Hi, I'd like you to take on our new remote control tyrannosaur: a two-legged toy robot with a dart launcher on its back, for children from six up. The toy chain that takes most of our output wants 100,000 a year. Its buyers reopen the price every autumn, so aim for 18 euros ex works without the handset. It has to look as if it strides, cross 3 m of hard floor in 25 seconds and turn on the spot. It should also turn its head, bite, wag its tail, roar, light up its eyes and react to a pat on the head. It fires three suction darts one by one, and never at its own head.

It goes into a box of 750 x 180 x 300 mm inside, ready to play, and weighs 1.4 kg at most. It must pass EN 71 and EN 62115 and survive a fall of 0.85 m. Children will twist the head and tail by hand, running or not, and that mustn't break anything. Jaw, head and tail may squeeze a finger with 15 N at most. A dart gets no more than 0.08 J and is at least 57 mm long. Our 38 kHz infrared handset has to reach it from in front and from behind. It runs for 0.4 hours on a 3.7 V lithium cell that can't be reached without a tool. The cell charges on our USB lead, which has a keyed three-pole plug of 2.5 mm pitch and reads a thermistor.

We have a toolroom, moulding presses, pad printing and assembly lines. Nearby firms do die casting, turned and pressed metal, wire parts, rubber, foam, textiles, electronics and small motors.

## Design

**What the brief comes down to**

The box leaves 90 mm to each side of the middle. A fall from 0.85 m at 1.2 kg brings 10 J. A child's hand on the snout is stronger than any toy motor, so something has to slip before teeth break. The price rules out a costly actuator at every joint.

**Striding without walking**

| Question | Option | At the brief's limits | Result |
|---|---|---|---|
| Legs | True walking | 1.4 kg on one foot, 41 mm off the middle: 0.56 N m to hold at each step | Far beyond a cheap toy gearbox |
| | Stiff legs on wheels | Two motors | Nothing strides |
| | Driven wheels in the soles, free hips | Two motors, and the legs swing | Chosen |
| Drives | Five bought gear motors | Five dear parts in each robot | Loses on price |
| | One moulded gearbox, used five times | 500,000 a year from one family of tools | Chosen |
| Darts | An actuator for each dart | Three actuators and three drivers | Loses on price |
| | One cam, three latches | One small gear motor | Chosen |

Unequal wheel speeds swing the legs 15° each way. At the end of the swing a peg meets its slot, and the speed difference steers the robot instead.

**Keeping the body up on free hips**

Two free hips would let the body pitch over. A walking beam across the torso has a ball in a slot of each thigh, 34 mm under the hip, so one leg goes back as the other goes ahead.

The weight still wants to spread the legs. About 0.9 kg rides on the hips, so each leg sees 4.4 N x 32 mm = 0.14 N m at full stride. A 13 N spring with a lever of 10.8 mm gives the same.

A steel link, 13 mm ahead of the 125 mm leg, keeps the sole level. Half the weight, 24 mm ahead of the ankle, loads it with 5.9 x 24 / 13 = 11 N.

**Wheels that can also spin it**

Each foot has a 28 mm rubber-tyred wheel 6.5 mm behind the ankle and an 11 mm idler 54 mm ahead of it. The centre of mass should lie about midway, so each wheel carries 2.9 N. With the feet side by side and rubber at a friction of 0.8, the drive wheels turn the robot with 2.9 x 0.8 x 41 x 2 = 190 N mm. Dragging the acetal idlers sideways takes 2.9 x 0.25 x 60.5 x 2 = 88 N mm.

**One gearbox, three clutches**

A 130-size motor drives three stages of 8 on 32 teeth, 64 to 1. Feet get a 9,000 rpm motor, and neck, tail and jaw a 5,000 rpm one that is too weak to hurt. Neck and tail add 10 on 40 teeth; the jaw has a crank and link.

Between gearbox and neck, tail or jaw sits a slip clutch. It should let go at 0.12 N m, between the motor's 0.06 and the 0.32 that the teeth bear. At the neck that is 0.48 N m, or 2.7 N at the snout, 180 mm out.

Friction and tolerance may spread the clutch from 0.07 to 0.28 N m. With 3 mm in mesh the last stage would bear only 0.23, so it has 4.2 mm. The quicker wheels make room for it: they are 1.4 mm wide, and the middle one bears 0.11 N m where 0.32 / 4 = 0.08 arrives.

| Axis | Needs, N m | Gets, N m |
|---|---|---|
| Wheel | 2.9 N x 0.8 x 14 mm = 0.033 until the tyre slips | 0.08 at stall |
| Neck, leaning 24° | 0.03 to bring the head back up to the middle, plus friction | 0.22 |
| Tail | 0.04 to wag once a second | 0.22 |
| Jaw | 0.02 for its weight | 0.17 |
| Launcher tilt, by hand | 0.10 with all its 0.08 kg at the muzzle | 0.17 from two wave washers of 35 N |
| Shoulder, by hand | 0.02 | 0.08 from one washer |
| Release cam | 4.6 N x 4.3 mm = 0.02 | 0.17 |

**Three darts, one cam**

Each bore has a spring, a plunger and a latch in the dart's groove. The spring pushes with 6 N when cocked and about 0.5 N after 17 mm, which gives 3.25 N x 17 mm = 0.055 J. Our gearbox is 53 mm long across its motor and 38 mm along it, too big either way for the 30 mm inside the barrel, so the cam gets a bought N20 gear motor. A magnet and reed switch mark each turn.

Folded down, the darts point at the head, and they clear it once the launcher is raised about 20° of its 40°. A tilt switch would be fooled by a tipped robot, so a push switch in the launcher feels the left cheek instead. Up to 21° its stem is free in a recess of the cheek; from there to 30° a slope pushes it in. The cam's transistor gets its signal through this switch, so the cam is cut off in mid-volley too, and then waits for a new command.

**Materials and processes**

| Pieces | Material | Process | What it asks |
|---|---|---|---|
| Torso, legs, arms, neck, head, tail, launcher | ABS | Injection moulding | Halves that part at the middle, 0.6° draft on ribs and bosses; walls 2 mm, 2.5 on torso, neck and skull, 2.8 on thighs |
| Gearbox cases and lids | PA6-GF30 | Injection moulding | Stiff centres beside a warm motor |
| Gears, clutches, hip and neck connectors, beam, wheels, latches, cam | Acetal | Injection moulding | Pin gates in the gear faces |
| Crest, claws, spurs, hands, dart cups | TPE | Injection moulding | Soft where it lands or pokes |
| Dart shafts; eye windows | PP; PC | Injection moulding | Darts part along their axis |
| Tyres | Natural rubber | Compression moulding | Stretched over the rim |
| Output shafts | Steel C10C | Cold heading, knurled | A headed collar for the gear; on the jaw's, a head and a shoulder for the crank |
| Level links | Galvanised steel | Stamping | Flat, 1.5 mm |
| Springs of hips, darts and latches | Spring steel | Coiling | Hooks at the hips, closed ends in the launcher |
| Main and eye boards | FR4 | Etched and populated | Flat outlines |

Motors, cell, speaker, switches, sensors, pins and screws are bought.

**Supply and wires**

With everything stalled the robot draws 2 x 0.6 + 3 x 0.2 + 0.3 for the cam + 0.5 for sound + 0.1 = 2.7 A, so the pack's plug and the switch are 3 A types. The foot motors' leads run through the hollow hip journals, whose 6.6 x 5.1 mm way passes a 5.8 x 4.5 mm plug. The launcher's leads leave the back under its pivot, with a bow inside that pays out as it rises. Head leads pass close to the neck's pivot and follow the neck connector. The tail has none.

**Assembly and service**

Gearboxes come first, then feet, legs, arms, head and launcher as groups. Legs, arms and cheeks are screwed to the torso halves from inside. Board, battery box, neck and tail drives go into the left half, and the torso closes round the launcher. Then the tail clicks on, and cell and darts go in.

The hip screws have 0.1 mm of room at a radius of 5.2 mm, about 1° each way, so they are tightened with the soles level in a jig. The hatch is opened for every charge, so its two captive M2 screws run in brass inserts.

**Check against the brief**

- Box: met, about 655 x 158 x 272 mm in 750 x 180 x 300, with the legs upright, the launcher down, and head and tail straight.
- Mass: met, 1.2 kg of 1.4.
- 3 m in 25 s: not shown yet at one full step every 2 s. 110 rpm on 28 mm is 0.16 m/s, or 19 s without striding. One wheel lags in each step, which costs the body 65 mm: 0.16 - 0.065 / 2 = 0.13 m/s, about 23 s. At one step a second it would take about 31 s and miss the target. The 110 rpm under load is assumed and falls with the cell's voltage, so a run on a low cell has to be timed. If it is too slow, a step must take 3 s, with which 97 rpm is enough for 25 s.
- Striding: met by calculation. The feet come to stand 2 x 125 x sin 15° = 65 mm apart. Even without springs the weight asks 0.14 / 0.12 = 1.2 N of each tyre, which grips with 2.9 x 0.8 = 2.3 N.
- Turning on the spot: to be tested. It drives the legs to the ends of their swing, where the wheels stand 65 mm apart fore and aft and scrub as well. Head and tail must be centred, or one wheel loses grip.
- Head, jaw, tail, sound, eyes, pat: all provided. The touch sensor lies 2.5 mm under the crest's surface; its response is to be tested.
- Finger force: met by calculation, about 12 N of 15 (0.07 N m without gear losses x 4 at 26 mm on the tail is 11 N at 3.7 V, and a full cell has 4.2 V; the jaw gives 11 N, the head less).
- Twisting by hand: missed at the tail's tip, to be tested elsewhere. The clutch's spread leaves about a sixth in hand toward the teeth and, at 3.7 V, toward the motor; on a full cell it may slip early, which breaks nothing. Past the end of the swing the clutch no longer helps: 50 N at the snout, which we take for a child's full pull, puts 50 x 180 / 12 = 750 N on the neck's stop peg. At 4.4 mm the peg would see 200 MPa, about twice what moist PA6-GF30 bears, so it is 6 mm thick and sees 79 MPa. The torso's ribs, which hold the gearbox at two places 26.5 mm apart, then take up to 50 x 242 / 26.5 = 460 N; whether their 1.2 mm of ABS bears it has to be worked out. The same pull at the tail's tip puts 50 x 241 / 7.3 = 1,650 N on the two 3.6 mm pegs of the first joint behind the tail's root, 80 MPa in shear, about twice what ABS bears. Before release, the tail needs stops that take this pull, at its root too, or joints that part unharmed. Their shape has to be worked out, and the model doesn't have them.
- Fall of 0.85 m, EN 71, EN 62115: to be tested.
- Darts: met, released one after another, 0.055 J of 0.08 by calculation, and 80 mm long where 57 are asked.
- Never at its own head: met with the launcher down, however the robot lies, because the switch feels the cheek and not gravity. For a launcher pushed down in mid-volley: to be tested. The switch opens at 21° at the latest, when the edge of its stem leaves the slope, and at 90° a second the launcher needs only 1 / 90 = 0.01 s from there to 20°. The cam would turn 4° in that time if nothing slowed it, and must be shown to stop before it frees a dart. If it doesn't, the recess must reach further round, for which the 40° of lift leave room.
- Handset: receivers at nape and rump; range to be tested. From straight ahead it isn't shown: neck and crest shade the nape below about 18°, so at 3 m the handset must be 3 x tan 18° = 1 m above it, or reflected light must do. If that fails, the front receiver has to move into the head.
- 0.4 h: met by calculation, 0.6 Ah at 1 A is 0.6 h.
- Tool for the cell, USB lead: met, at the price of a screwdriver at each charge.
- 18 euros: not costed; every piece and its tool must be priced at 100,000 a year before release. The shared gearbox, passive hips and ankles, and control by time without encoders serve it.

Two more trade-offs: only about 2 mm is free under the feet, so a rug's edge stops it. Play in the level link lets a sole rock about 2°.

design.py (build123d, millimetres) builds the pieces and their assembly, and ends with product, the parts list, where each made piece names the folder of its shop programs. Its other words: bodies: what moves as one, the first standing still; joins: how the copies of a body hold; joints: a tree, each at 0 in the pose drawn; stops: copies that meet at the end of a range; loops: pins that close a linkage; couples: gears, screws, belts and cables; followers: pushed along until they touch; rolls: how it runs on the floor; springs: their two ends; cables: drawn only; order: each copy with the way it comes from, and how far; show: about six seconds of the product at work; along: threaded on before the wire is fixed; yearly: how many are made in a year; spec: the ratings, loads, sizes and flows of such a product; drives: what moves each axis; tools: tool points with their payload. Part 1 of 4:

FILE: design.py
"""Remote-controlled tyrannosaur with a dart launcher: moulded shells, six motors, wheels in the soles."""
import functools
from itertools import accumulate
from math import acos, asin, atan2, cos, degrees, hypot, pi, radians, sin, sqrt, tan

from build123d import *


# ---------------------------------------------------------------- sizes
# Pieces split left and right are drawn in side view: X toward the tail, Y up, Z to the robot's left.
# Pieces split above and below are drawn in plan: X toward the tail, Y to the robot's right, Z up.
WALL = 2.0
TORSO_WALL, THIGH_WALL, NECK_WALL = 2.5, 2.8, 2.5  # the shells that carry the robot or take a fall
RIB = 1.2
DRAFT = 0.6  # degrees, on ribs, bosses and bores
PLAY = 0.3  # on the diameter of moulded pivots
LEAD = 0.3  # lead-in chamfers
RELIEF = 0.6  # depth of panels and grooves
SCALE = 5.4  # pitch of the moulded scales
INLAY = 0.8  # depth of the seats of panels and windows
MID = 1.4  # ribs and bosses are sunk this far under a shell's surface
FAR = 60
# Thread-forming screws by their diameter: pilot, clearance hole, boss, well for the head
BIG, SMALL = 2.6, 2.2
SCREW = {BIG: (2.05, 2.8, 5.2, 5.4), SMALL: (1.75, 2.4, 4.4, 4.7)}
SPIGOT, SEAT = 1, 2  # a boss enters its mate so far; the floor under a screw's head

HIP = (16, 162)
LEG_OUT = 41  # from the robot's middle to the leg's parting
LEG = 125  # hip to ankle
STRIDE = 15
ANKLE_UP = HIP[1] - LEG * cos(radians(STRIDE))
SHOULDER = (-62, 151)
ARM_OUT = 46
ARM_POSE = {1: -42, -1: 6}  # left and right
ARM_RANGE = (-63, 12)
NECK = (-79, 183)
NECK_RISE, NECK_POSE, NECK_SWING = 24, -10, 25
NECK_SEAM, SPINE_AT = -11, -6  # the rings' parting and the connector, under the neck's middle
JAW = (-170, 210)
JAW_POSE, JAW_OPEN = 23, 25
TAIL = (92, 168)
TAIL_FALL, TAIL_POSE, TAIL_SWING, TAIL_FLEX = 5, -10, 20, 8
LAUNCHER = (64, 233)
LAUNCHER_REST, LAUNCHER_LIFT = 7, 40


# Sculpted shells. A row is one arch over the parting, from rim point a to rim point b.
def row(a, b, high, full=0.6, crown=0.5, base=0):
    """full: 0.55 is an ellipse, 1 nearly square; crown: where the top lies from a to b; base: the rim's height."""
    return (*a, *b, high, full, crown, base)


def station(x, half, high, full=0.6, y=0, base=0):
    return row((x, y - half), (x, y + half), high, full, base=base)


def level(y, front, rear, high, full=0.6, crown=0.5):
    return row((front, y), (rear, y), high, full, crown)


TORSO = (
    row((-90, 149.5), (-61.5, 213.5), 35.3, 0.56),
    row((-83, 133), (-54, 216), 35, 0.57, 0.55),
    row((-75, 113), (-44, 218), 35, 0.6, 0.62),
    row((-59, 94), (-30, 219), 36, 0.63, 0.66),
    row((-30, 85), (-12, 218.5), 36, 0.66, 0.66),
    row((5, 81), (10, 216), 36, 0.68, 0.66),
    row((38, 84), (35, 211), 36, 0.68, 0.66),
    row((63, 103), (58, 205), 36, 0.68, 0.62),
    row((81, 125), (78, 200.5), 34, 0.65, 0.55),
    row((91.5, 137), (96.5, 198.5), 32.5, 0.6),
)
# The thigh hangs from the hip: height, front, rear, then height and fullness of the outer and of the inner shell
THIGH = (
    (28, -42, 49, 34, 0.58, 4.4, 1),
    (-18, -43, 50, 37, 0.57, 4.4, 1),
    (-34, -37, 44, 35.5, 0.6, 4.8, 1),
    (-52, -32, 32, 30, 0.66, 9, 0.95),
    (-72, -33, 21, 24.5, 0.74, 15, 0.8),
    (-92, -38, 18, 22.5, 0.8, 21, 0.76),
    (-106, -42, 21, 22.5, 0.82, 22.5, 0.78),
    (-120, -45, 25, 24, 0.85, 24, 0.8),
)
THIGH_OUTER = tuple(level(y, front, rear, high, full, 0.52) for y, front, rear, high, full, _, _ in THIGH)
THIGH_INNER = tuple(level(y, front, rear, high, full, 0.52) for y, front, rear, _, _, high, full in THIGH)
THIGH_DOME = 40
THIGH_HEM = ((-50, -113), (-30, -116), (-22, -108), (-12, -104), (-2, -105), (6, -111), (11, -118), (30, -117))
# The foot stands on the floor, with the ankle at X = 0
FOOT = (
    level(2, -62, 35, 26.5, 0.95),
    level(12, -61, 35, 26.5, 0.95),
    level(21, -58, 33, 25.5, 0.9),
    level(28, -46, 25, 24, 0.82),
    level(35, -35, 17, 21.5, 0.78),
    level(44, -30, 13, 19, 0.76),
    level(56, -29, 11, 17.5, 0.76),
    level(70, -27, 10, 16, 0.76),
)
# The arm hangs from the shoulder, with the forearm pointing ahead
ARM = (
    row((-13, 14), (14, 14), 10.5),
    row((-13, -3), (14, -3), 10.5),
    row((-7, -18), (16, -15), 9.5),
    row((-2, -29), (19, -29), 9),
    row((-2, -33), (19, -48), 10),
    row((-5, -34), (3, -58), 11),
    row((-12, -34), (-14, -53), 9),
    row((-21, -33), (-24, -45), 6.5),
    row((-29, -31), (-31, -44), 7.5),
    row((-38, -30), (-40, -43), 8),
)
WRIST = (-32, -37)
# Neck rings, from the torso forward: X, half width, height above and below the seam
RINGS = {
    3: ((-11, 35, 46.5, 25), (-20, 34.3, 44.5, 24.5), (-28, 32.5, 42.5, 23.5)),
    2: ((-28.3, 33.5, 44, 24.5), (-37, 32.7, 42.5, 24), (-46, 31, 41, 23)),
    1: ((-46.3, 32, 42.5, 24), (-56, 31.7, 42.5, 24), (-65, 31.3, 43, 24)),
}
COLLAR_R = 32
COLLAR_PLAY = 0.8  # between the collar and the lip of the torso
# The head, with the jaw's hinge at the origin
SKULL = (
    station(-89, 13.5, 16, 0.9),
    station(-80, 15.5, 19, 0.92),
    station(-60, 20, 26, 0.95),
    station(-32, 25.5, 34.5, 0.95),
    station(-4, 28.5, 37.5, 0.9),
    station(18, 28.5, 35, 0.8),
    station(32, 26.5, 30, 0.66),
    station(46, 23, 23, 0.6),
)
SKULL_LEAN, NOSE = 7, 7
THROAT = (station(-17, 27.3, 24.5, 0.72), station(-4, 28.5, 26.5, 0.7), station(16, 28.5, 27, 0.64), station(36, 26, 26, 0.6))
JAW_RIM = -5  # under the hinge, mouth shut
LOWER_JAW = (station(-86, 12.5, 10.5, 0.7), station(-72, 15.5, 13, 0.7), station(-50, 20, 15.5, 0.7), station(-30, 23, 15.5, 0.7), station(-16, 23.5, 14.5, 0.7), station(-6, 23, 13, 0.7))
CREST = (station(-81, 6, 5.5, base=11), station(-76, 11, 11.5, base=13), station(-60, 13, 14, base=18), station(-34, 17, 16, base=26), station(-10, 17, 15, base=29), station(5, 14, 12.5, base=29), station(16, 7, 6, base=28))
HORN = (
    station(-52, 2.5, 6, y=11, base=23),
    station(-25, 4, 11, y=15, base=30),
    station(2, 4, 14, y=18.5, base=31.5),
    station(26, 3.8, 16, y=21.5, base=32),
    station(44, 3, 10, y=23.5, base=33.5),
    station(54, 2, 5, y=24.5, base=34),
    station(60, 2.4, 7, y=25, base=33.5),
    station(65, 1.3, 3, y=25, base=37),
)
# Tail segments: length to the next pivot, and radius at the rear rim
TAIL_LINKS = ((62, 24.5), (40, 21), (38, 17.5), (36, 14.5), (34, 12))
TAIL_BALL, TAIL_LAP = 26.5, 6
CONE = ((-11.3, 1), (-11, 6.9), (-2, 8.6), (8.5, 8.6), (10, 14), (14, 17.5), (22, 19.5), (26, 19.5), (28, 17.8), (91, 3.1))
CONE_TIP, CONE_GROOVE = 93.5, 24  # the end of its round tip, and the groove in its band
CONE_FLUTE = ((34, 0), (43, 0.2), (76, 0), (43, -0.2))  # X, and the share of the radius to one side
CONE_ROOM = ((-13, 4.8), (-2, 6.8), (10, 6.8), (11.6, 12.9), (15, 15.8), (22, 17.6), (25, 17.6), (27, 16), (87, 1.5), (87.2, 0.6))
# The launcher lies along -X from its pivot: X and radius
BARREL = ((22.6, 1), (22, 15), (19, 18), (10, 18), (9, 17), (-22, 17), (-23, 18), (-38, 18), (-39, 17), (-50, 17), (-56, 19), (-60, 19), (-61, 20), (-105.5, 20), (-107.5, 18.2), (-113, 18.2), (-113.7, 1))
BARREL_ROOM = ((20.6, 1), (20, 14.2), (18, 16), (11, 16), (10, 15), (-50.5, 15), (-56.5, 17), (-61, 17), (-62, 18), (-104, 18), (-106, 16.4), (-116, 16.4))
MUZZLE = ((108, 20.5), (118, 20.3), (125, 17.5), (129, 13), (129, 0))  # ahead of the pivot, and radius
CHEEK = (level(242, 56, 72, 7, 0.9), level(231, 54, 74, 7.5, 0.9), level(210, 46, 79, 11.5, 0.95), level(184, 37, 85, 16.5, 0.97))
CHEEK_IN = 19


# ---------------------------------------------------------------- shaping
UP = (Align.CENTER, Align.CENTER, Align.MIN)


def spaced(rows, count, ease=0.0):
    """Rows at even steps, or eased to closer ones at the ends, on curves through the given ones that never overshoot."""
    steps = [hypot(max(hypot(b[0] - a[0], b[1] - a[1]), hypot(b[2] - a[2], b[3] - a[3])), b[4] - a[4]) for a, b in zip(rows, rows[1:])]
    rates = [[(v - u) / h for u, v in zip(a, b)] for a, b, h in zip(rows, rows[1:], steps)]
    slopes = [rates[0], *([2 * p * q / (p + q) if p * q > 0 else 0 for p, q in zip(a, b)] for a, b in zip(rates, rates[1:])), rates[-1]]
    result = []
    for i in range(count):
        s, k = sum(steps) * (i / (count - 1) - ease * sin(2 * pi * i / (count - 1)) / (2 * pi)), 0
        while k < len(steps) - 1 and s > steps[k]:
            s, k = s - steps[k], k + 1
        t, h = s / steps[k], steps[k]
        result.append([(1 + 2 * t) * (1 - t) ** 2 * a + t * (1 - t) ** 2 * h * p + t * t * (3 - 2 * t) * b + t * t * (t - 1) * h * q for a, b, p, q in zip(rows[k], rows[k + 1], slopes[k], slopes[k + 1])])
    return result


def rims(r):
    return Vector(r[0], r[1]), Vector(r[2], r[3])


def middle(r):
    return Vector(r[0] + r[2], r[1] + r[3]) / 2


def inset(rows, wall):
    """The rows of a surface that lies one wall further in."""
    result = []
    for k, r in enumerate(rows):
        before, after = rows[max(k - 1, 0)], rows[min(k + 1, len(rows) - 1)]
        way = (rims(r)[1] - rims(r)[0]).normalized()
        runs = [q - p for p, q in zip(rims(before), rims(after))]
        a, b = (p + way * (sign * wall / max(abs(run.normalized().cross(way).Z), 0.4)) for p, run, sign in zip(rims(r), runs, (1, -1)))
        climb = (after[4] + after[7] - before[4] - before[7]) / abs((middle(after) - middle(before)).cross(way).Z)
        result.append((a.X, a.Y, b.X, b.Y, r[4] - wall * min(hypot(1, climb), 2.5), *r[5:]))
    return result


def closed(rows, depth, wall):
    """Closes the first end with a dome; without a depth it stays open, and an inner surface runs past it."""
    first = rows[0]
    across = (rims(first)[1] - rims(first)[0]).normalized()
    way = Vector(-across.Y, across.X)
    way *= 1 if way.dot(middle(rows[1]) - middle(first)) > 0 else -1

    def moved(by, size=1.0):
        a, b = (middle(first) + (p - middle(first)) * size + way * by for p in rims(first))
        return (a.X, a.Y, b.X, b.Y, first[4] * size, *first[5:])

    if not depth:
        return [moved(-abs(wall) / 2), *rows[1:]]
    return [*(moved(wall + (depth - wall) * (1 - sqrt(1 - f * f)), f) for f in (0.15, 0.3, 0.5, 0.7, 0.85, 0.95, 1)), *rows[1:]]


def arch(r, lean, skirt, tip):
    a, b = rims(r)
    high, full, crown, foot = r[4] + skirt, min(r[5], 1), r[6], r[7] - skirt
    tilt = min(high * tan(radians(lean)) / (b - a).length, 0.2)
    net = ((0, 0), (tilt * full, full), (tilt + (crown - tilt) * (1 - full), 1), (1 - tilt - (1 - crown - tilt) * (1 - full), 1), (1 - tilt * full, full), (1, 0))
    poles = [a + (b - a) * u + (tip + Vector(0, 0, 1)) * (high * v) + Vector(0, 0, foot) for u, v in net]
    return Wire([Edge.make_bspline(poles, [0, 0, 0, 0, 1, 1, 2, 2, 2, 2], 3), Edge.make_line(poles[-1], poles[0])])


@functools.cache
def skin(rows, wall=0.0, start=0, end=0, lean=2.0, count=14, ease=0.0):
    """A smooth solid over the parting, through the rows, or one wall inside them. It reaches a little under the parting."""
    rows = spaced(closed(closed(inset(rows, wall), start, wall)[::-1], end, wall)[::-1], count, ease)
    tips = [Vector()] * count
    for k, inner in ((0, 1), (-1, -2)):  # the end faces lean in, for draft
        tips[k] = (middle(rows[inner]) - middle(rows[k])).normalized() * tan(radians(1))
    return Solid.make_loft([arch(r, lean, 0.5 + abs(wall) / 4, tip) for r, tip in zip(rows, tips)])


def torso_skin(wall=0.0):
    return skin(TORSO, wall, count=16)


def thigh_skin(rows, wall=0.0):
    return skin(rows, wall, start=THIGH_DOME, count=20)


def foot_skin(wall=0.0):
    return skin(FOOT, wall, count=16)


def arm_skin(wall=0.0):
    return skin(ARM, wall, start=13, end=6, count=28, ease=0.5)


def ring_skin(ring, upper, wall=0.0):
    return skin(tuple(station(x, half, above if upper else below, 0.62) for x, half, above, below in RINGS[ring]), wall, count=3)


def skull_skin(wall=0.0):
    return skin(SKULL, wall, start=NOSE, lean=SKULL_LEAN, count=24, ease=0.7)


def throat_skin(wall=0.0):
    return skin(THROAT, wall, count=7)


def jaw_skin(wall=0.0):
    return skin(LOWER_JAW, wall, start=11, lean=10, count=18, ease=0.6)


def crest_skin():
    return skin(CREST, lean=8, count=12, ease=0.6)


def tail_skin(k, wall=0.0):
    """A tail segment: a knuckle that lies in the one before, a swell, and a taper to the rear rim."""
    length, rear = TAIL_LINKS[k]
    if k == 0:
        radii = ((-12, TAIL_BALL - 3), (-6, TAIL_BALL - 0.8), (2, TAIL_BALL), (16, TAIL_BALL - 0.5), (28, TAIL_BALL), (length + TAIL_LAP, rear))
    else:
        before = TAIL_LINKS[k - 1][1]
        radii = ((-11, before - 4.8), (-2, before - 3.4), (7, before - 3.5), (15, before - 1.4), (26, (before + rear) / 2 - 0.5), (length + TAIL_LAP, rear))
    return skin(tuple(station(x, r, r, 0.6) for x, r in radii), wall, count=12)


def cheek_skin(wall=0.0):
    return skin(CHEEK, wall, start=8, count=14)


def rod(x, y, z0, z1, d):
    return Solid.make_cylinder(d / 2, abs(z1 - z0), Plane((x, y, min(z0, z1))))


def post(x, y, root, tip, d):
    """A boss, or the core pin of a bore: d across at its tip, wider toward its root."""
    grown = d / 2 + abs(tip - root) * tan(radians(DRAFT))
    return Solid.make_cone(grown, d / 2, abs(tip - root), Plane((x, y, root), x_dir=(0.6, 0.8, 0), z_dir=(0, 0, tip - root)))


def bore(x, y, mouth, end, d):
    """A hole that is d across at its mouth and narrows with the draft of its core pin."""
    return post(x, y, mouth + (-0.5 if end > mouth else 0.5), end, d - 2 * abs(end - mouth) * tan(radians(DRAFT)))


def lead_in(x, y, mouth, way, d, size=LEAD):
    """The chamfer of a hole that runs up (1) or down (-1) from its mouth."""
    return Solid.make_cone(d / 2 + size + 0.1, d / 2 - 0.2, size + 0.3, Plane((x, y, mouth - 0.1 * way), x_dir=(0.8, 0.6, 0), z_dir=(0, 0, way)))


def journal(x, y, root, tip, d):
    """A post with a lead-in at its tip."""
    end = tip - LEAD * (1 if tip > root else -1)
    return Pos(x, y) * turned(((root, d / 2 + abs(end - root) * tan(radians(DRAFT))), (end, d / 2), (tip, d / 2 - LEAD)), Axis.Z)


def cross_pin(x, z, y0, y1, d):
    """A cylinder along Y."""
    return Solid.make_cylinder(d / 2, abs(y1 - y0), Plane((x, min(y0, y1), z), x_dir=(0, 0, -1), z_dir=(0, 1, 0)))


def between(first, second):
    """The solid between two flat rings of corners."""
    sides = [(first[k - 1], first[k], second[k], second[k - 1]) for k in range(len(first))]
    return Solid(Shell([Face(Wire.make_polygon(ring)) for ring in (first, second, *sides)]))


def grown(points, by):
    """An outline with each edge moved outward."""
    corners = [Vector(*p) for p in points]
    sense = 1 if sum(a.cross(b).Z for a, b in zip(corners, corners[1:] + corners[:1])) > 0 else -1
    normals = [(b - a).normalized().cross(Vector(0, 0, sense)) for a, b in zip(corners, corners[1:] + corners[:1])]
    return [tuple(p + (m + n) * (by / (1 + m.dot(n))))[:2] for p, m, n in zip(corners, normals[-1:] + normals[:-1], normals)]


def prism(points, root, tip, draft=0.0):
    """An outline of straight edges as it is at the tip; with draft it grows toward the root."""
    return between([(x, y, root) for x, y in grown(points, abs(tip - root) * tan(radians(draft)))], [(x, y, tip) for x, y in points])


def block(x0, x1, y0, y1, root, tip, draft=DRAFT):
    return prism(((x0, y0), (x1, y0), (x1, y1), (x0, y1)), root, tip, draft)


def slab(points, y0, y1):
    """An outline in X and Z, drawn along Y."""
    return Solid.extrude(Face(Wire.make_polygon([(x, y0, z) for x, z in points])), (0, y1 - y0, 0))


def trim(points):
    """What the cavity takes away inside an outline."""
    return prism(points, 48, -1, DRAFT)


def patch(points, z0=-3, z1=FAR):
    """A prism on a smooth closed outline."""
    return Solid.extrude(Face(Wire([Edge.make_spline([(x, y, z0) for x, y in points], periodic=True)])), (0, 0, z1 - z0))


def both_sides(half):
    """An outline from its half at +Y."""
    return (*half, *((x, -y) for x, y in reversed(half) if y))


def half_of(half):
    """The same half, closed along the middle."""
    return ((half[0][0], 0), *half, (half[-1][0], 0))


def polar(r, angle, at=(0, 0)):
    return at[0] + r * cos(radians(angle)), at[1] + r * sin(radians(angle))


def arc_slot(at, r, start, end, width, z0, z1):
    """The room of a peg that swings about a point."""
    with BuildSketch(Plane.XY.offset(z0)) as slot:
        SlotArc(Edge.make_three_point_arc(*(polar(r, a, at) for a in (start, (start + end) / 2, end))), width)
    return Solid.extrude(slot.sketch.face(), (0, 0, z1 - z0))


def stop_slot(at, r, start, end, peg, z0, z1):
    """A slot that clears a peg at its sides and meets it at both ends of the swing."""
    short = degrees(0.17 / r)
    return arc_slot(at, r, start + short, end - short, peg + 0.4, z0, z1)


def arc_block(at, r0, r1, start, end, root, tip):
    """A piece of a ring, wider toward its root."""
    more = abs(tip - root) * tan(radians(2 * DRAFT))
    section = Face(Wire.make_polygon([(*polar(r, start, at), z) for r, z in ((r0 - more, root), (r1 + more, root), (r1, tip), (r0, tip))]))
    return Solid.revolve(section, end - start, Axis((*at, 0), (0, 0, 1)))


def turned(profile, axis=Axis.X):
    """A solid of revolution from (place along the axis, radius)."""
    ring = [(profile[0][0], 0), *(p for p in profile if p[1]), (profile[-1][0], 0)]
    points = [(s, 0, -r) if axis == Axis.X else (r, 0, s) for s, r in ring]
    return Solid.revolve(Face(Wire.make_polygon(points)), 360, axis)


def summit(body, x, y):
    """The point of a surface over a place, and its normal."""
    return max(body.find_intersection_points(Axis((x, y, -FAR), (0, 0, 1))), key=lambda hit: hit[0].Z, default=(Vector(x, y), Vector(1, 0)))


def height(body, x, y):
    return summit(body, x, y)[0].Z


@functools.cache
def around(body):
    """All that lies over the parting and outside a body."""
    return block(-4 * FAR, 4 * FAR, -4 * FAR, 4 * FAR, 0, 2 * FAR, 0).cut(body)


def within(body, *features):
    """Ribs and bosses, ended inside the wall."""
    return [s for feature in features for s in feature.cut(around(body)).solids()]


def raised(layer, *outlines):
    """Panels that stand on a shell as far as an outer layer."""
    return within(layer, *outlines)


def sunk(layer, *outlines):
    """Panels that are sunk into a shell as far as an inner layer."""
    return Compound(outlines).cut(layer).solids()


def pilot_bosses(mid, screws, size):
    """Bosses that screws cut their thread in; a screw is (x, y, height of the boss's end)."""
    return within(mid, *(post(x, y, FAR, z, SCREW[size][2]) for x, y, z in screws))


def pilot_holes(mid, screws, size):
    pilot = SCREW[size][0]
    return [bore(x, y, z, min(min(height(mid, *polar(pilot / 2, a, (x, y))) for a in (1, 91, 181, 271)) - 0.5, z + 9 * pilot), pilot + 0.05) for x, y, z in screws]


def well_bosses(mid, screws, size, spigot=SPIGOT):
    """Hollow bosses that take the screws' heads; a screw is (x, y, height of the face that the other boss meets)."""
    return within(mid, *(post(x, y, FAR, z - spigot, SCREW[size][3] + 2.1) for x, y, z in screws))


def wells(screws, size, spigot=SPIGOT):
    _, clear, boss, well = SCREW[size]
    holes = [hole for x, y, z in screws for hole in (post(x, y, FAR, z + SEAT, well), rod(x, y, z - 2, z + 3, clear))]
    return holes + [rod(x, y, z - 2, z, boss + 0.15) for x, y, z in screws if spigot]


def mates(screws):
    """The same screws as the other half sees them."""
    return [(x, y, -z) for x, y, z in screws]


def other_hand(part):
    with BuildPart() as twin:
        add(part)
        mirror(about=Plane.XZ, mode=Mode.REPLACE)
    return twin.part


def scale_at(top, normal, size, way, depth=0.4):
    """One six-sided scale on a surface. On a steep flank it is lower, and its downhill side lies along the pull."""
    run, fall = Vector(*polar(1, way)), hypot(normal.X, normal.Y) / normal.Z
    seat, uphill = Plane(top, x_dir=run - normal * run.dot(normal), z_dir=normal), (Vector(0, 0, 1) - normal * normal.Z) / max(hypot(normal.X, normal.Y), 0.01)
    high = min(0.5, 1.5 / max(fall, 1))
    lean = max(fall / 2 + 0.1, 0.3 / depth * 0.8)
    corners = [Vector(*polar(size / sqrt(3), 30 + 60 * k + 6 * sin(top.X + top.Y + 2 * k))) for k in range(6)]
    return between(*([seat.from_local_coords(p * (1 - 2 * lean * z / size)) + (normal + uphill * max(fall + 0.2 - lean, 0)) * z for p in corners] for z in (-depth, high)))


def scales(body, outline, way=90):
    """Rows of scales inside an outline; each row runs one way, down the shell's flank."""
    face, rows, found = Face(Wire.make_polygon(outline)), Rot(0, 0, way), []
    box = (rows.inverse() * face).bounding_box()
    count = int(box.size.Y / SCALE / 0.9)
    for j in range(count):
        u = box.min.X + SCALE * (0.5 + j % 2 / 2)
        while u < box.max.X:
            x, y, _ = (rows * Pos(u, box.center().Y + (j - (count - 1) / 2) * SCALE * 0.9)).position
            top, normal = summit(body, x, y)
            if normal.Z < 0.17:
                break
            one = scale_at(top, normal, SCALE - 1, way)
            low = one.vertices().sort_by(Axis.Z)[0]
            if all(face.is_inside((v.X, v.Y)) for v in one.vertices()) and 0.8 < low.Z < height(body, low.X, low.Y) - 0.05 / normal.Z:
                found.append(one)
            u += SCALE * normal.Z / hypot(normal.Z, normal.dot(Vector(*polar(1, way))))
    return found


def paired(shapes):
    """With their mirror images across the middle."""
    return [*shapes, *(s.mirror(Plane.XZ) for s in shapes)]

# ---------------------------------------------------------------- bought parts
SCREW_HEAD = {BIG: (4.9, 2.16), SMALL: (4.2, 1.83)}
MOTOR_D, MOTOR_FLATS, MOTOR_L, MOTOR_BOSS = 20.1, 15.1, 25, 6.1  # 130-size motor
CELL, CELL_PLUG = (41.5, 5, 30), (14, 4.5, 9)
TOUCH_SENSOR, LIFT_SWITCH = (15, 11), (3.4, 6, 5)
HATCH_THREAD, INSERT = 2, (3, 4)  # M2, and its brass insert


@functools.cache
def make_screw(d, length):
    across, high = SCREW_HEAD[d]
    with BuildPart() as screw:
        add(turned(((-length, 0.1 * d), (0.8 * d - length, d / 2), (0, d / 2), (0, across / 2), (0.58 * high, across / 2), (high, across / 3)), Axis.Z))
        with Locations((0, 0, high)), PolarLocations(0, 2, angular_range=180):
            Box(across / 2, 0.5, high, mode=Mode.SUBTRACT)
    return screw.part


def make_hatch_screw():
    """ISO 7045 M2 x 6."""
    with BuildPart() as screw:
        add(turned(((-6, 0.75), (-5.75, HATCH_THREAD / 2), (0, HATCH_THREAD / 2), (0, 2), (0.7, 2), (1.6, 1.2)), Axis.Z))
        with Locations((0, 0, 1.6)), PolarLocations(0, 2, angular_range=180):
            Box(2, 0.5, 1.6, mode=Mode.SUBTRACT)
    return screw.part


def make_insert():
    with BuildPart() as insert:
        Cylinder(INSERT[0] / 2, INSERT[1], align=(Align.CENTER, Align.CENTER, Align.MAX))
        Hole(HATCH_THREAD / 2)
    return insert.part


@functools.cache
def make_pin(d, length):
    with BuildPart() as pin:
        Cylinder(d / 2, length, align=UP)
        chamfer(pin.edges().filter_by(GeomType.CIRCLE), d / 10)
    return pin.part


@functools.cache
def make_ring(inside, outside, length):
    with BuildPart() as ring:
        Cylinder(outside / 2, length, align=UP)
        Hole(inside / 2)
    return ring.part


def motor_section(more=0.0):
    with BuildSketch() as section:
        Circle(MOTOR_D / 2 + more)
        Rectangle(2 * MOTOR_D, MOTOR_FLATS + 2 * more, mode=Mode.INTERSECT)
    return section.sketch


def make_motor():
    with BuildPart() as motor:
        extrude(motor_section(), 5 - MOTOR_L)
        fillet(motor.faces().sort_by(Axis.Z)[-1].edges(), 0.9)
        extrude(motor_section(-0.95), -MOTOR_L)  # end cap
        add(rod(0, 0, -MOTOR_L - 1.5, 1.6, MOTOR_BOSS))
        add(rod(0, 0, -2.6, 2, 2.04), mode=Mode.SUBTRACT)
        with Locations((-6.6, 0, -MOTOR_L - 1.5), (6.6, 0, -MOTOR_L - 1.5)):
            Box(0.4, 2, 3)  # terminals
    return motor.part


def make_motor_shaft():
    with BuildPart() as shaft:
        add(rod(0, 0, -2.5, MOTOR_SHAFT, 2))
        chamfer(shaft.edges().group_by(Axis.Z)[-1], 0.2)
    return shaft.part


def make_gear_motor():
    """N20, its front on z = 0."""
    with BuildPart() as motor:
        add(block(-6, 6, -5, 5, -9, 0, 0))
        with BuildSketch(Plane.XY.offset(-9)):
            Circle(6)
            Rectangle(13, 10, mode=Mode.INTERSECT)
        extrude(amount=-15)
        add(rod(0, 0, 0, 0.8, 4))
        add(rod(0, 0, -25, -24, 5))
        add(rod(0, 0, -4.6, 1, 3.06), mode=Mode.SUBTRACT)
        with Locations((-4, 0, -25.5), (4, 0, -25.5)):
            Box(0.4, 1.8, 3)  # terminals
    return motor.part


def make_gear_motor_shaft():
    with BuildPart() as shaft:
        add(rod(0, 0, -4.5, 10, 3))
        add(block(-2, 2, 1, 2, 1, 11, 0), mode=Mode.SUBTRACT)
    return shaft.part


def make_cell():
    with BuildPart() as cell:
        Box(*CELL, align=UP)
        fillet(cell.edges().filter_by(Axis.X), 1.5)
    return cell.part


def make_cell_plug():
    """A mated three-pole plug and socket on leads."""
    with BuildPart() as plug:
        Box(*CELL_PLUG, align=UP)
        chamfer(plug.edges().filter_by(Axis.X), 0.4)
    return plug.part


def make_speaker():
    """Its rim's front on z = 0, the magnet toward -z."""
    with BuildPart() as speaker:
        add(turned(((-5, 6.75), (-2.6, 6.75), (-2.6, 14), (0, 14), (0, 12), (-1, 4), (-0.5, 0)), Axis.Z))
    return speaker.part


def make_switch():
    """Slide switch 12.7 x 6.9, its lever toward -z."""
    with BuildPart() as switch:
        Box(12.7, 6.9, 8, align=UP)
        Box(8.2, 3.2, 2, mode=Mode.SUBTRACT)
        with Locations((0, 0, 9.6)), GridLocations(4.7, 0, 3, 1):
            Box(1.2, 0.4, 3.2)
    return switch.part


def make_switch_lever():
    with BuildPart() as lever:
        add(block(-4, 0, -1.5, 1.5, -6, 0.95, 0))
    return lever.part


def make_reed_switch():
    with BuildPart() as reed:
        add(block(-5.5, 5.5, -1.25, 1.25, -2.5, 0, 0))
    return reed.part


def make_receiver():
    """Infrared receiver, its lens toward +z."""
    with BuildPart() as receiver:
        Box(6, 7, 3, align=(Align.CENTER, Align.CENTER, Align.MAX))
        Sphere(2.3)
    return receiver.part


def make_magnet():
    with BuildPart() as magnet:
        Cylinder(1.5, 2, align=UP)
        chamfer(magnet.edges().filter_by(GeomType.CIRCLE), 0.15)
    return magnet.part


def make_touch_sensor():
    """Its electrode lies on z = 0, chip and solder pads under its board."""
    with BuildPart() as sensor:
        Box(*TOUCH_SENSOR, 1, align=(Align.CENTER, Align.CENTER, Align.MAX))
        with Locations((-2, 0, -1.5)):
            Box(2.9, 2.8, 1.2)
    return sensor.part


def make_lift_switch():
    """Its body lies under z = 0. The stem is drawn pushed in, as it is with the launcher raised."""
    with BuildPart() as switch:
        Box(*LIFT_SWITCH, align=(Align.CENTER, Align.CENTER, Align.MAX))
        add(rod(0, 0, -1, 2.5, 1.2))
        with Locations((0, -1.5, -LIFT_SWITCH[2]), (0, 1.5, -LIFT_SWITCH[2])):
            Box(0.8, 0.4, 2)  # terminals
    return switch.part


# ---------------------------------------------------------------- gearbox, one for each wheel, the neck, the tail and the jaw
# The motor's face lies on z = 0; three stages of 8 on 32 teeth run along X to the output shaft.
MODULE, PINION_Z, WHEEL_Z, SHIFT = 0.5, 8, 32, 0.4
STAGE = MODULE * (PINION_Z + WHEEL_Z) / 2
OUTPUT = 3 * STAGE
AXLE, AXLE_FROM, AXLE_L, SHAFT = 1.5, 0.6, 10, 3
GEAR_LEVELS = (2, 3.8, 5.6)  # undersides of the three wheels
GEAR_W, GEAR_L = 1.4, 6  # a quick wheel's width, which leaves the last stage 4.2 in mesh; a compound gear's length
CASE = (-11.5, 42, 10)  # from, to, half width
CASE_FLOOR, CASE_H, LID_TOP = 1.5, 10.2, 11.7
CASE_SCREWS = ((-6.8, 0), (38.6, -6.6))
LUGS = ((15.5, -3.2), (-15.4, 3.6))  # X and Z of the two mounting holes, which run along Y
LUG_HALF = 1
HUB, HUB_TOP = 5.6, LID_TOP + 0.4  # the output gear's hub, which runs in the lid
MOTOR_SHAFT, PINION_AT = 9, 1.9  # the end of the motor's shaft, and the underside of its pinion
# Last stage of neck and tail
SECTOR_MODULE, DRIVE_Z, SECTOR_Z, SECTOR_SHIFT = 1, 10, 40, 0.3
PIVOT = SECTOR_MODULE * (DRIVE_Z + SECTOR_Z) / 2  # output shaft to pivot post
POST, POST_FOOT, POST_H = 7, 13.9, 16
SECTOR_AT = POST_FOOT + 2  # the sector's middle over the motor's face
SKIRT, EAR, EARS, EAR_L = 12, 14.5, (-7.5, 19), 7  # the pivot lid's half width, and its ears, which lie in ribs of the torso: reach, places, length
SWING_PEG, SWING_PEG_AT, SECTOR_DISC = 6, 12, 16  # the stop on the pivot lid, its distance from the post, and the radius of the plate with its slot
# Slip clutch of neck, tail and jaw: two sprung noses lie in the notches of a drum. It slips at about 0.12 N m; the motor gives 0.06, and the teeth bear 0.32
DRUM_D, DRUM_R, DRUM_WEB, NOTCHES, NOTCH = 21, 8.7, 1.5, 20, 0.45
SPIDER_R, SPIDER_H, SPIDER_HUB, SPOKE, SPOKE_FILLET = 8.3, 3, 4, 4.4, 1
SPIDER_ARM = (2.02, 1.28)  # an arm's thickness at the spoke and at its nose
NOSE_FLANK, NOSE_HALF, NOSE_PRELOAD = 22, 17, 0.03  # the flanks' slope, which is the notches', half the angle that a nose spans, and how far it presses
DRIVE_W, END_PLAY = 4.5, 0.2  # the drive pinion's teeth, and the play of a drum along its shaft
SPIDER_AT = POST_FOOT + DRIVE_W + DRUM_WEB + END_PLAY
CRANK_SPIDER_AT = -SPIDER_HUB - 0.3
# Output shafts: their ends, and the headed collar that the output gear is pressed against
SHAFT_COLLAR = (4.2, 0.9)
SHAFT_ENDS = {"wheel": (-15.4, HUB_TOP), "stub": (-0.9, SPIDER_AT + SPIDER_HUB), "crank": (CRANK_SPIDER_AT - DRUM_WEB - 2 * END_PLAY - SHAFT_COLLAR[1], HUB_TOP)}


def teeth(module, count, shift, phase, which=None):
    """Involute teeth of 20 degrees as a face; with only some of them, a sector."""
    pitch_r, press = module * count / 2, radians(20)
    base, root, tip = pitch_r * cos(press), pitch_r - module * (1.25 - shift), pitch_r + module * (0.95 + shift)

    def half(r):
        roll = acos(base / max(r, base))
        return degrees((pi / 2 + 2 * shift * tan(press) - 0.1) / count + tan(press) - press - tan(roll) + roll)

    edges, starts = [], []
    for k in which or range(count):
        at = phase + 360 * k / count
        up, down = ([polar(r, at + way * half(r)) for r in (root, (root + tip) / 2, tip)] for way in (-1, 1))
        edges += [Edge.make_three_point_arc(*up), Edge.make_line(up[2], down[2]), Edge.make_three_point_arc(*down[::-1])]
        starts.append((up[0], down[0]))
    edges += [Edge.make_line(a[1], b[0]) for a, b in zip(starts, starts[1:])]
    edges += [Edge.make_line(starts[-1][1], (0, 0)), Edge.make_line((0, 0), starts[0][0])] if which else [Edge.make_line(starts[-1][1], starts[0][0])]
    return Face(Wire(edges))


def pinion_teeth():
    return teeth(MODULE, PINION_Z, SHIFT, 0)


def wheel_teeth():
    return teeth(MODULE, WHEEL_Z, -SHIFT, 180 / WHEEL_Z)


def case_outline(inset=0.0):
    x0, x1, half = CASE[0] + inset, CASE[1] - inset, CASE[2] - inset
    corner = [polar(half, a, (CASE[1] - CASE[2], 0)) for a in (0, 22.5, 45, 67.5, 90)]
    return (*corner, (x0 + 2, half), (x0, half - 2), (x0, 2 - half), (x0 + 2, -half), (x1 - 1.5, -half), (x1, 1.5 - half))


def lug_pins():
    return [cross_pin(x, z, -LUG_HALF - 0.3, FAR, SCREW[SMALL][1]) for x, z in LUGS]


def make_gear_case():
    with BuildPart() as case:
        add(prism(case_outline(0.1), 0, CASE_H, DRAFT))
        add(prism(case_outline(RIB + 0.1), CASE_H + 1, CASE_FLOOR, DRAFT), mode=Mode.SUBTRACT)
        extrude(motor_section(RIB + 0.35), -11, taper=1)  # sleeve round the motor
        extrude(motor_section(0.04), -2.6, mode=Mode.SUBTRACT)
        extrude(Pos(0, 0, -11) * motor_section(0.25), 8.4, taper=1, mode=Mode.SUBTRACT)
        extrude(Pos(0, 0, -11.1) * motor_section(0.65), 0.6, taper=45, mode=Mode.SUBTRACT)  # lead-in
        add([post(x, y, 1, CASE_H, SCREW[SMALL][2]) for x, y in CASE_SCREWS])
        add(block(CASE[0] + 1, CASE_SCREWS[0][0], -0.6, 0.6, 1, CASE_H))
        add([rod(STAGE, 0, 1, GEAR_LEVELS[0] - 0.15, 4), post(2 * STAGE, 0, 1, GEAR_LEVELS[1] - 0.15, 3.2), rod(OUTPUT, 0, 1, 3.2, 5.8)])
        add(block(OUTPUT + 2.6, OUTPUT + 3.8, -2.5, 2.5, 1, GEAR_LEVELS[2] - 0.15))  # thrust pad
        add([block(MOTOR_D / 2 + 0.6, LUGS[0][0] + 3.6, -LUG_HALF, LUG_HALF, 0, 2 * LUGS[0][1]), block(LUGS[1][0] - 3, CASE[0] + 0.6, -LUG_HALF, LUG_HALF, 0, 2 * LUGS[1][1])])
        add([rod(0, 0, -1, 2, MOTOR_BOSS + 0.1), rod(OUTPUT, 0, -1, 4, SHAFT + 0.15), lead_in(OUTPUT, 0, 3.2, -1, SHAFT + 0.15)], mode=Mode.SUBTRACT)
        for k in (1, 2):
            add([rod(k * STAGE, 0, AXLE_FROM, 6, AXLE + 0.02), lead_in(k * STAGE, 0, GEAR_LEVELS[k - 1] - 0.15, -1, AXLE)], mode=Mode.SUBTRACT)
        add([bore(x, y, CASE_H, 2.5, SCREW[SMALL][0] + 0.05) for x, y in CASE_SCREWS], mode=Mode.SUBTRACT)
        add(lug_pins(), mode=Mode.SUBTRACT)
    return case.part


def gear_lid(pivot):
    with BuildPart() as lid:
        if pivot:
            at, rear = OUTPUT + PIVOT, CASE[0] - 0.1
            add(prism(both_sides(((rear, SKIRT), (CASE[1] + 3, SKIRT), (at + 2.2, 7), (at + 5.8, 2.5))), CASE_H, POST_FOOT - 0.2, DRAFT))
            add(paired([block(CASE[0], CASE[1], CASE[2] + 0.2, SKIRT - 0.1, CASE_H + 0.1, 5), *(block(x - EAR_L / 2, x + EAR_L / 2, CASE[2], EAR, CASE_H, POST_FOOT - 0.2) for x in EARS)]))
            add([rod(at, 0, LID_TOP, POST_FOOT, 11), journal(at, 0, LID_TOP, POST_FOOT + POST_H, POST), journal(at - SWING_PEG_AT, 0, LID_TOP, SECTOR_AT + 1.7, SWING_PEG - 0.06)])
            add([bore(at, 0, POST_FOOT + POST_H, POST_FOOT + 7.5, SCREW[BIG][0] + 0.05), bore(at, 0, CASE_H, POST_FOOT + 5.5, 3.8), bore(at - SWING_PEG_AT, 0, CASE_H, SECTOR_AT - 0.5, 2.2)], mode=Mode.SUBTRACT)
            add([rod(x, y, LID_TOP, POST_FOOT, SCREW[SMALL][3]) for x, y in CASE_SCREWS], mode=Mode.SUBTRACT)
        else:
            add(prism(case_outline(0.1), CASE_H, LID_TOP))
        inside = CASE[2] - RIB - 0.2
        add(paired([block(-4, 5, inside - 1.3, inside - 0.35, CASE_H + 0.1, 6.2, 5)]))  # tapered pilots find the case before the axles find their holes
        for k in (1, 2):
            mouth = GEAR_LEVELS[k - 1] + GEAR_L + 0.1
            add(post(k * STAGE, 0, CASE_H + 0.5, mouth, 3.2))
            add([post(k * STAGE, 0, 5, AXLE_FROM + AXLE_L + 0.3, AXLE + 0.02), lead_in(k * STAGE, 0, mouth, 1, AXLE)], mode=Mode.SUBTRACT)
        add([post(OUTPUT, 0, POST_FOOT, CASE_H - 0.1, HUB + 0.15), *(rod(x, y, CASE_H, LID_TOP, SCREW[SMALL][1]) for x, y in CASE_SCREWS)], mode=Mode.SUBTRACT)
    return lid.part


def make_gear_lid():
    return gear_lid(False)


def make_pivot_lid():
    return gear_lid(True)


def make_motor_pinion():
    """It is pressed on until the shaft meets the floor of its bore."""
    with BuildPart() as pinion:
        extrude(pinion_teeth(), 8, dir=(0, 0, 1))
        add([rod(0, 0, -1, MOTOR_SHAFT - PINION_AT, 1.92), lead_in(0, 0, 0, 1, 1.92)], mode=Mode.SUBTRACT)
    return pinion.part


def make_compound_gear():
    with BuildPart() as gear:
        extrude(wheel_teeth(), GEAR_W, dir=(0, 0, 1))
        extrude(pinion_teeth(), GEAR_L, dir=(0, 0, 1))
        Hole((AXLE + 0.1) / 2)
        add(lead_in(0, 0, 0, 1, AXLE + 0.1), mode=Mode.SUBTRACT)
    return gear.part


def make_output_gear():
    with BuildPart() as gear:
        extrude(wheel_teeth(), CASE_H - 0.3 - GEAR_LEVELS[2], dir=(0, 0, 1))
        Cylinder(HUB / 2, HUB_TOP - GEAR_LEVELS[2], align=UP)
        chamfer(gear.edges().group_by(Axis.Z)[-1], 0.4)
        Hole((SHAFT - 0.05) / 2)
        add([rod(0, 0, -1, SHAFT_COLLAR[1], SHAFT_COLLAR[0] + 0.3), lead_in(0, 0, SHAFT_COLLAR[1], 1, SHAFT - 0.05)], mode=Mode.SUBTRACT)
    return gear.part


def shaft_profile(kind):
    """Places and radii of an output shaft, as it stands in its gearbox. The jaw's has a head and a shoulder, on which the crank turns."""
    (start, end), r, wide, seat = SHAFT_ENDS[kind], SHAFT / 2, SHAFT_COLLAR[0] / 2, GEAR_LEVELS[2]
    if kind == "crank":
        under = start + SHAFT_COLLAR[1]
        return ((start, 3), (under, 3), (under, wide), (CRANK_SPIDER_AT, wide), (CRANK_SPIDER_AT, r), (end - LEAD, r), (end, r - LEAD))
    return ((start, r - LEAD), (start + LEAD, r), (seat, r), (seat, wide), (seat + SHAFT_COLLAR[1], wide), (seat + SHAFT_COLLAR[1], r), (end - LEAD, r), (end, r - LEAD))


def output_shaft(kind):
    with BuildPart() as shaft:
        add(turned(shaft_profile(kind), Axis.Z))
    return shaft.part


def make_wheel_shaft():
    return output_shaft("wheel")


def make_stub_shaft():
    return output_shaft("stub")


def make_crank_shaft():
    return output_shaft("crank")


def clutch_drum():
    """Its web lies under z = 0; it is open upward."""
    with BuildPart() as drum:
        add(post(0, 0, -DRUM_WEB, SPIDER_H, DRUM_D - 0.1))
        with BuildSketch():
            Polygon(*(polar(DRUM_R + (0 if k % 2 else NOTCH), 180 * k / NOTCHES) for k in range(2 * NOTCHES)), align=None)
        extrude(amount=SPIDER_H, mode=Mode.SUBTRACT)
    return drum.part


def make_clutch_spider():
    """A hub that is pressed on the shaft, a spoke, and two tapered, springy arms with a shallow nose each."""
    tip, inside = DRUM_R + NOTCH + NOSE_PRELOAD, SPIDER_R - SPIDER_ARM[1]
    foot = tip * cos(radians(NOSE_FLANK)) / cos(radians(NOSE_FLANK - NOSE_HALF))
    with BuildPart() as spider:
        with BuildSketch() as outline:
            Circle(SPIDER_R)
            with PolarLocations(0, 2):
                Polygon((0, 0), polar(foot, -NOSE_HALF), (tip, 0), polar(foot, NOSE_HALF), align=None)
            with Locations((0, SPIDER_ARM[1] - SPIDER_ARM[0])):
                Circle(inside, mode=Mode.SUBTRACT)
            Polygon((0, 0), polar(DRUM_D, NOSE_HALF - 180), (0, -DRUM_D), polar(DRUM_D, -NOSE_HALF), align=None, mode=Mode.SUBTRACT)
            Rectangle(SPOKE, inside, align=(Align.CENTER, Align.MIN))
            fillet(outline.vertices().group_by(Axis.Y)[-1], SPOKE_FILLET)
        extrude(amount=SPIDER_H)
        add(post(0, 0, 0, SPIDER_HUB, SHAFT + 3.4))
        Hole((SHAFT - 0.05) / 2)
        add(lead_in(0, 0, 0, 1, SHAFT - 0.05), mode=Mode.SUBTRACT)
    return spider.part


def make_drive_pinion():
    """It is free on the shaft, and is driven through its drum."""
    with BuildPart() as pinion:
        extrude(teeth(SECTOR_MODULE, DRIVE_Z, SECTOR_SHIFT, 0), DRIVE_W, dir=(0, 0, 1))
        add(Pos(0, 0, DRIVE_W + DRUM_WEB) * clutch_drum())
        Hole((SHAFT + 0.15) / 2)
        add(lead_in(0, 0, 0, 1, SHAFT + 0.15), mode=Mode.SUBTRACT)
    return pinion.part


def sector_with_hub(toward, swing):
    """The toothed sector of the neck connector and the tail rocker, with the hub that turns on the post and the slot whose ends meet the lid's peg."""
    with BuildPart() as sector:
        with BuildSketch(Plane.XY.offset(-1.5)):
            Circle(SECTOR_DISC)
            with Locations(polar(-SECTOR_DISC - 2, toward)):
                Rectangle(2 * SECTOR_DISC, 3 * SECTOR_DISC, mode=Mode.SUBTRACT)
        extrude(amount=3)
        extrude(Pos(0, 0, -1.5) * teeth(SECTOR_MODULE, SECTOR_Z, -SECTOR_SHIFT, toward + 180 / SECTOR_Z, range(-5, 5)), 3, dir=(0, 0, 1))
        add(post(0, 0, -1.5, POST_H - 2.2, 11))
        add(rod(0, 0, -2, 0, 11))
        add(stop_slot((0, 0), SWING_PEG_AT, toward - swing, toward + swing, SWING_PEG, -2, 2), mode=Mode.SUBTRACT)
    return sector.part


def hub_bore():
    return [post(0, 0, -3, POST_H - 2, POST + PLAY), lead_in(0, 0, -2, 1, POST + PLAY + 0.3)]


# ---------------------------------------------------------------- thighs, from the hip
JOURNAL, JOURNAL_IN, FLANGE = 16, -6.2, (0.9, 3.9)  # the hip connector: diameter, its end in the torso, its plate
HIP_SCREWS = ((0, 5.2), (0, -5.2))
HIP_WAY = (-5.2, 1.4, -2.55, 2.55)  # passes the wheel motor's plug, JST PHR-2, 5.8 x 4.5
THRUST_RING, THRUST_AT = (14.3, 16.3), -4.65  # the flat rings on which thigh and torso meet: radii, and their plane
# The walking beam lies across the torso, with a ball in a slot of each thigh: as one leg goes back, the other goes ahead
BEAM_DROP, BEAM_ARM, BEAM_BALL, BEAM_POST, BEAM_H = 34, 39.5, 6, 6.5, 4
BEAM_SWING = degrees(asin(BEAM_DROP * tan(radians(STRIDE)) / BEAM_ARM))
HIP_STOP, HIP_STOP_D = 20, 5.5  # peg on the torso behind the hip
LINK_AHEAD, LINK_Z, LINK_EYE = 13, (4, 5.5), 5  # the level link: ahead of hip and ankle, its faces, its upper peg
SPRING_PEGS, SPRING_PEG_D, SPRING_AT, SPRING_D = (24, 53), 4, 7.3, 6  # under the hip, on the connector and on the shin
HOOK_NOSE = (SPRING_AT + 0.9, SPRING_AT + 2.1)  # it keeps the spring's hook on its peg
ANKLE_PIN, ANKLE_PIN_L = 3, 26
# The link's bar is set ahead where it passes the hip spring
LINK_OUTLINE = ((-5, 5), (-5, -32), (-3.25, -60), (-3.25, 6 - LEG), (-4, 2 - LEG), (-4, -4 - LEG), (4, -4 - LEG), (4, 2 - LEG), (3.25, 6 - LEG), (3.25, -60), (1.4, -32), (1.4, -12), (5, -3), (5, 5))
LINK_CORNER = 3.9
LINK_HOLES = ((0, LINK_EYE + PLAY), (-LEG, ANKLE_PIN + 0.15))
SHIN_HALF, SHIN_W, SHIN_RIBS = 1.5, 9.5, 7.5  # half its web, its width, the height of its ribs
THIGH_SCREWS = ((-32, -91, SPIGOT), (13, -103, SPIGOT), (-33, -4, -2), (40, -16, -2), (12, 19, -2))
SHIN_SCREWS = ((0, -60, SHIN_HALF), (0, -84, SHIN_HALF))
THIGH_PANEL = ((-46, -14), (-35, -8), (-24, -2), (-13, 0), (-4, -6), (0, -19), (-2, -35), (-9, -53), (-18, -74), (-29, -90), (-42, -98), (-50, -60))
THIGH_CAP = ((-50, -12), (-35, -5.5), (-24, 0.5), (-12, 2.5), (-2, -4), (4, -22), (14, -36), (32, -38), (56, -30), (56, 35), (-50, 35))
HIP_OVAL = ((-8, 16), (4, 20), (18, 18), (29, 6), (32, -12), (23, -27), (10, -23), (4, -5), (-5, 7))
HIP_TABS = (((-35, 7), (-31, 3), (-27, 8), (-31, 11)), ((-26, 15), (-22, 10), (-15, 14), (-19, 19)))
CALF = (3, -68, 13)
CAP_SEAMS = (((-5, 16), (-9, 32)), ((11.5, 18), (15.5, 32)), ((22, 12), (40, 22)), ((28, 1.5), (54, 4.5)))
CUFF = ((-50, -104), (-34, -105), (-25, -99), (-13, -96), (1, -97), (10, -104), (29, -104), (29, -124), (-49, -124))
CUFF_KNOB = ((8, -123), (8, -110), (13, -107), (28, -106), (28, -123))
PANEL_WRAP = ((-50, -52), (-29, -55), (-26, -69), (-30, -81), (-50, -86))  # the scaled panel goes on round the front of the shin


def seam(a, b, width=0.5):
    side = (Vector(*b) - Vector(*a)).normalized().cross(Vector(0, 0, width / 2))
    return prism([tuple(Vector(*p) + side * way)[:2] for p, way in ((a, 1), (b, 1), (b, -1), (a, -1))], 48, -4, DRAFT)


def cuff(rows):
    return raised(thigh_skin(rows, -RELIEF), prism(CUFF, -3, 30, DRAFT)) + raised(thigh_skin(rows, -2 * RELIEF), prism(CUFF_KNOB, -2, 30, DRAFT))


def hem():
    return trim((*THIGH_HEM, (30, -130), (-50, -130)))


def hip_holes():
    """The journal's bore, the slot whose ends meet the torso's peg, and the slot of the beam's ball."""
    mouth, half, reach = 0.1 - FLANGE[0], BEAM_BALL / 2 + 0.1, BEAM_DROP / cos(radians(STRIDE))
    return [post(0, 0, mouth - 1, 5.5, JOURNAL + 0.15), lead_in(0, 0, mouth, 1, JOURNAL + 0.25), stop_slot((0, 0), HIP_STOP, -STRIDE, STRIDE, HIP_STOP_D, -1, 6),
            block(-half, half, -reach - half - 0.4, half + 0.4 - BEAM_DROP, -2, 6)]


def hook_window(y, way):
    """The core that forms the nose of a spring's peg comes up through this."""
    return block(-1.3, 1.3, y + way * (SPRING_PEG_D / 2 - 0.15), y + way * (SPRING_PEG_D / 2 + 1.1), -3, HOOK_NOSE[0])

def spring_peg(y, way, root):
    """Its nose points away from the spring."""
    return [post(0, y, root, HOOK_NOSE[1], SPRING_PEG_D), block(-1.2, 1.2, y + way, y + way * (SPRING_PEG_D / 2 + 1), *HOOK_NOSE)]


@functools.cache
def make_left_thigh():
    mid, screws = thigh_skin(THIGH_OUTER, MID), [*mates(THIGH_SCREWS), *SHIN_SCREWS]
    with BuildPart() as thigh:
        add(thigh_skin(THIGH_OUTER))
        add(raised(thigh_skin(THIGH_OUTER, -RELIEF), prism(THIGH_CAP, -3, 45, DRAFT).cut(*(seam(*ends) for ends in CAP_SEAMS)), post(CALF[0], CALF[1], 0, 45, CALF[2])))
        add(raised(thigh_skin(THIGH_OUTER, -2 * RELIEF), patch(HIP_OVAL), *(prism(tab, -3, 20, DRAFT) for tab in HIP_TABS)))
        add(cuff(THIGH_OUTER))
        add(thigh_skin(THIGH_OUTER, THIGH_WALL), mode=Mode.SUBTRACT)
        split(bisect_by=Plane.XY)
        add(sunk(thigh_skin(THIGH_OUTER, INLAY), patch(THIGH_PANEL)), mode=Mode.SUBTRACT)
        add(hem(), mode=Mode.SUBTRACT)
        add(pilot_bosses(mid, screws, BIG))
        add(pilot_holes(mid, screws, BIG), mode=Mode.SUBTRACT)
    return thigh.part


def make_right_thigh():
    return other_hand(make_left_thigh())


@functools.cache
def make_right_thigh_back():
    mid = thigh_skin(THIGH_INNER, MID)
    with BuildPart() as back:
        add(thigh_skin(THIGH_INNER))
        add(cuff(THIGH_INNER))
        add(sunk(thigh_skin(THIGH_INNER, RELIEF), trim(PANEL_WRAP)), mode=Mode.SUBTRACT)
        add(thigh_skin(THIGH_INNER, THIGH_WALL), mode=Mode.SUBTRACT)
        split(bisect_by=Plane.XY)
        add(hem(), mode=Mode.SUBTRACT)
        add(well_bosses(mid, THIGH_SCREWS, BIG) + well_bosses(mid, SHIN_SCREWS, BIG, 0))
        add(within(mid, post(0, 0, FAR, 0.1 - FLANGE[0], JOURNAL + 4), block(-4.7, 4.7, -BEAM_DROP - 6.4, 5.1 - BEAM_DROP, FAR, -0.5)))
        add(arc_block((0, 0), *THRUST_RING, 0, 360, 2.5, -THRUST_AT - 0.05))
        add(wells(THIGH_SCREWS, BIG) + wells(SHIN_SCREWS, BIG, 0), mode=Mode.SUBTRACT)
        add(hip_holes(), mode=Mode.SUBTRACT)
        add(scales(thigh_skin(THIGH_INNER, RELIEF), PANEL_WRAP, 180))
    return back.part


def make_left_thigh_back():
    return other_hand(make_right_thigh_back())


@functools.cache
def make_left_thigh_panel():
    with BuildPart() as panel:
        add(thigh_skin(THIGH_OUTER, -0.4))
        add(patch(grown(THIGH_PANEL, -0.3)), mode=Mode.INTERSECT)
        add(thigh_skin(THIGH_OUTER, INLAY), mode=Mode.SUBTRACT)
        split(bisect_by=Plane.XY)
        add(scales(thigh_skin(THIGH_OUTER, -0.4), grown(THIGH_PANEL, -0.3), 180))
    return panel.part


def make_right_thigh_panel():
    return other_hand(make_left_thigh_panel())


@functools.cache
def make_left_hip_connector():
    with BuildPart() as connector:
        with BuildSketch(Plane.XY.offset(FLANGE[0])):
            Circle(JOURNAL / 2 + 2.5)
            with Locations((0, -SPRING_PEGS[0] / 2)):
                SlotCenterToCenter(SPRING_PEGS[0], 8, rotation=90)
            with Locations((-LINK_AHEAD / 2, 0)):
                SlotCenterToCenter(LINK_AHEAD, 9)
        extrude(amount=FLANGE[1] - FLANGE[0])
        add([journal(0, 0, FLANGE[0] + 0.5, JOURNAL_IN, JOURNAL - 0.1), post(-LINK_AHEAD, 0, FLANGE[0] + 0.5, LINK_Z[1] + 0.2, LINK_EYE)])
        add(spring_peg(-SPRING_PEGS[0], 1, FLANGE[0] + 0.5))
        add([bore(x, y, JOURNAL_IN, 2, SCREW[BIG][0] + 0.05) for x, y in HIP_SCREWS] + [bore(4.7, 0, JOURNAL_IN, 2, 3.4)], mode=Mode.SUBTRACT)
        add([block(*HIP_WAY, JOURNAL_IN - 1, FLANGE[1] + 0.1), hook_window(-SPRING_PEGS[0], 1)], mode=Mode.SUBTRACT)
        add(bore(-LINK_AHEAD, 0, LINK_Z[1] + 0.2, FLANGE[0] - 0.1, SCREW[SMALL][0] + 0.05), mode=Mode.SUBTRACT)
    return connector.part


def make_right_hip_connector():
    return other_hand(make_left_hip_connector())


def make_shin():
    with BuildPart() as shin:
        with BuildSketch(Plane.XY.offset(-SHIN_HALF)):
            with Locations((0, -(LEG + SPRING_PEGS[1]) / 2)):
                SlotCenterToCenter(LEG - SPRING_PEGS[1], SHIN_W, rotation=90)
            with Locations(*[s[:2] for s in SHIN_SCREWS]):
                Circle(SCREW[BIG][1] / 2, mode=Mode.SUBTRACT)
        extrude(amount=2 * SHIN_HALF)
        add([*spring_peg(-SPRING_PEGS[1], -1, 0), rod(0, -SPRING_PEGS[1], 0, SPRING_AT - SPRING_D / 2 - 0.3, 5.4), post(0, -LEG, 0, SHIN_RIBS + 0.3, SHIN_W - 2.4)])
        add([block(way * (SHIN_W / 2 - 1.6), way * (SHIN_W / 2 - 0.15), 1 - LEG, -SPRING_PEGS[1] - 4, 0, SHIN_RIBS) for way in (1, -1)])
        add([post(0, -LEG, SHIN_RIBS + 1, -SHIN_HALF - 0.1, ANKLE_PIN + 0.12), lead_in(0, -LEG, -SHIN_HALF, 1, ANKLE_PIN + 0.12), hook_window(-SPRING_PEGS[1], -1)], mode=Mode.SUBTRACT)
    return shin.part


def make_walking_beam():
    """It lies along X, and turns about Z. Its arms are cored to a web, and its balls have flats above and below."""
    neck, flat = BEAM_ARM - 8, degrees(asin(BEAM_H / BEAM_BALL))
    with BuildPart() as beam:
        with BuildSketch():
            Polygon(*both_sides(((-neck, 2.2), (0, 5), (neck, 2.2)))[::-1], align=None)
            Circle(5.5)
        extrude(amount=BEAM_H / 2, both=True)
        add(turned(((-BEAM_ARM, 1.9), (BEAM_ARM, 1.9))))
        with PolarLocations(BEAM_ARM, 2):
            Sphere(BEAM_BALL / 2, -flat, flat)
        add([prism(both_sides(((way * 6, 2.8), (way * 27, 0.9))), face * BEAM_H, face * 0.8, DRAFT) for way in (1, -1) for face in (1, -1)], mode=Mode.SUBTRACT)
        Hole((BEAM_POST + 0.25) / 2)
    return beam.part
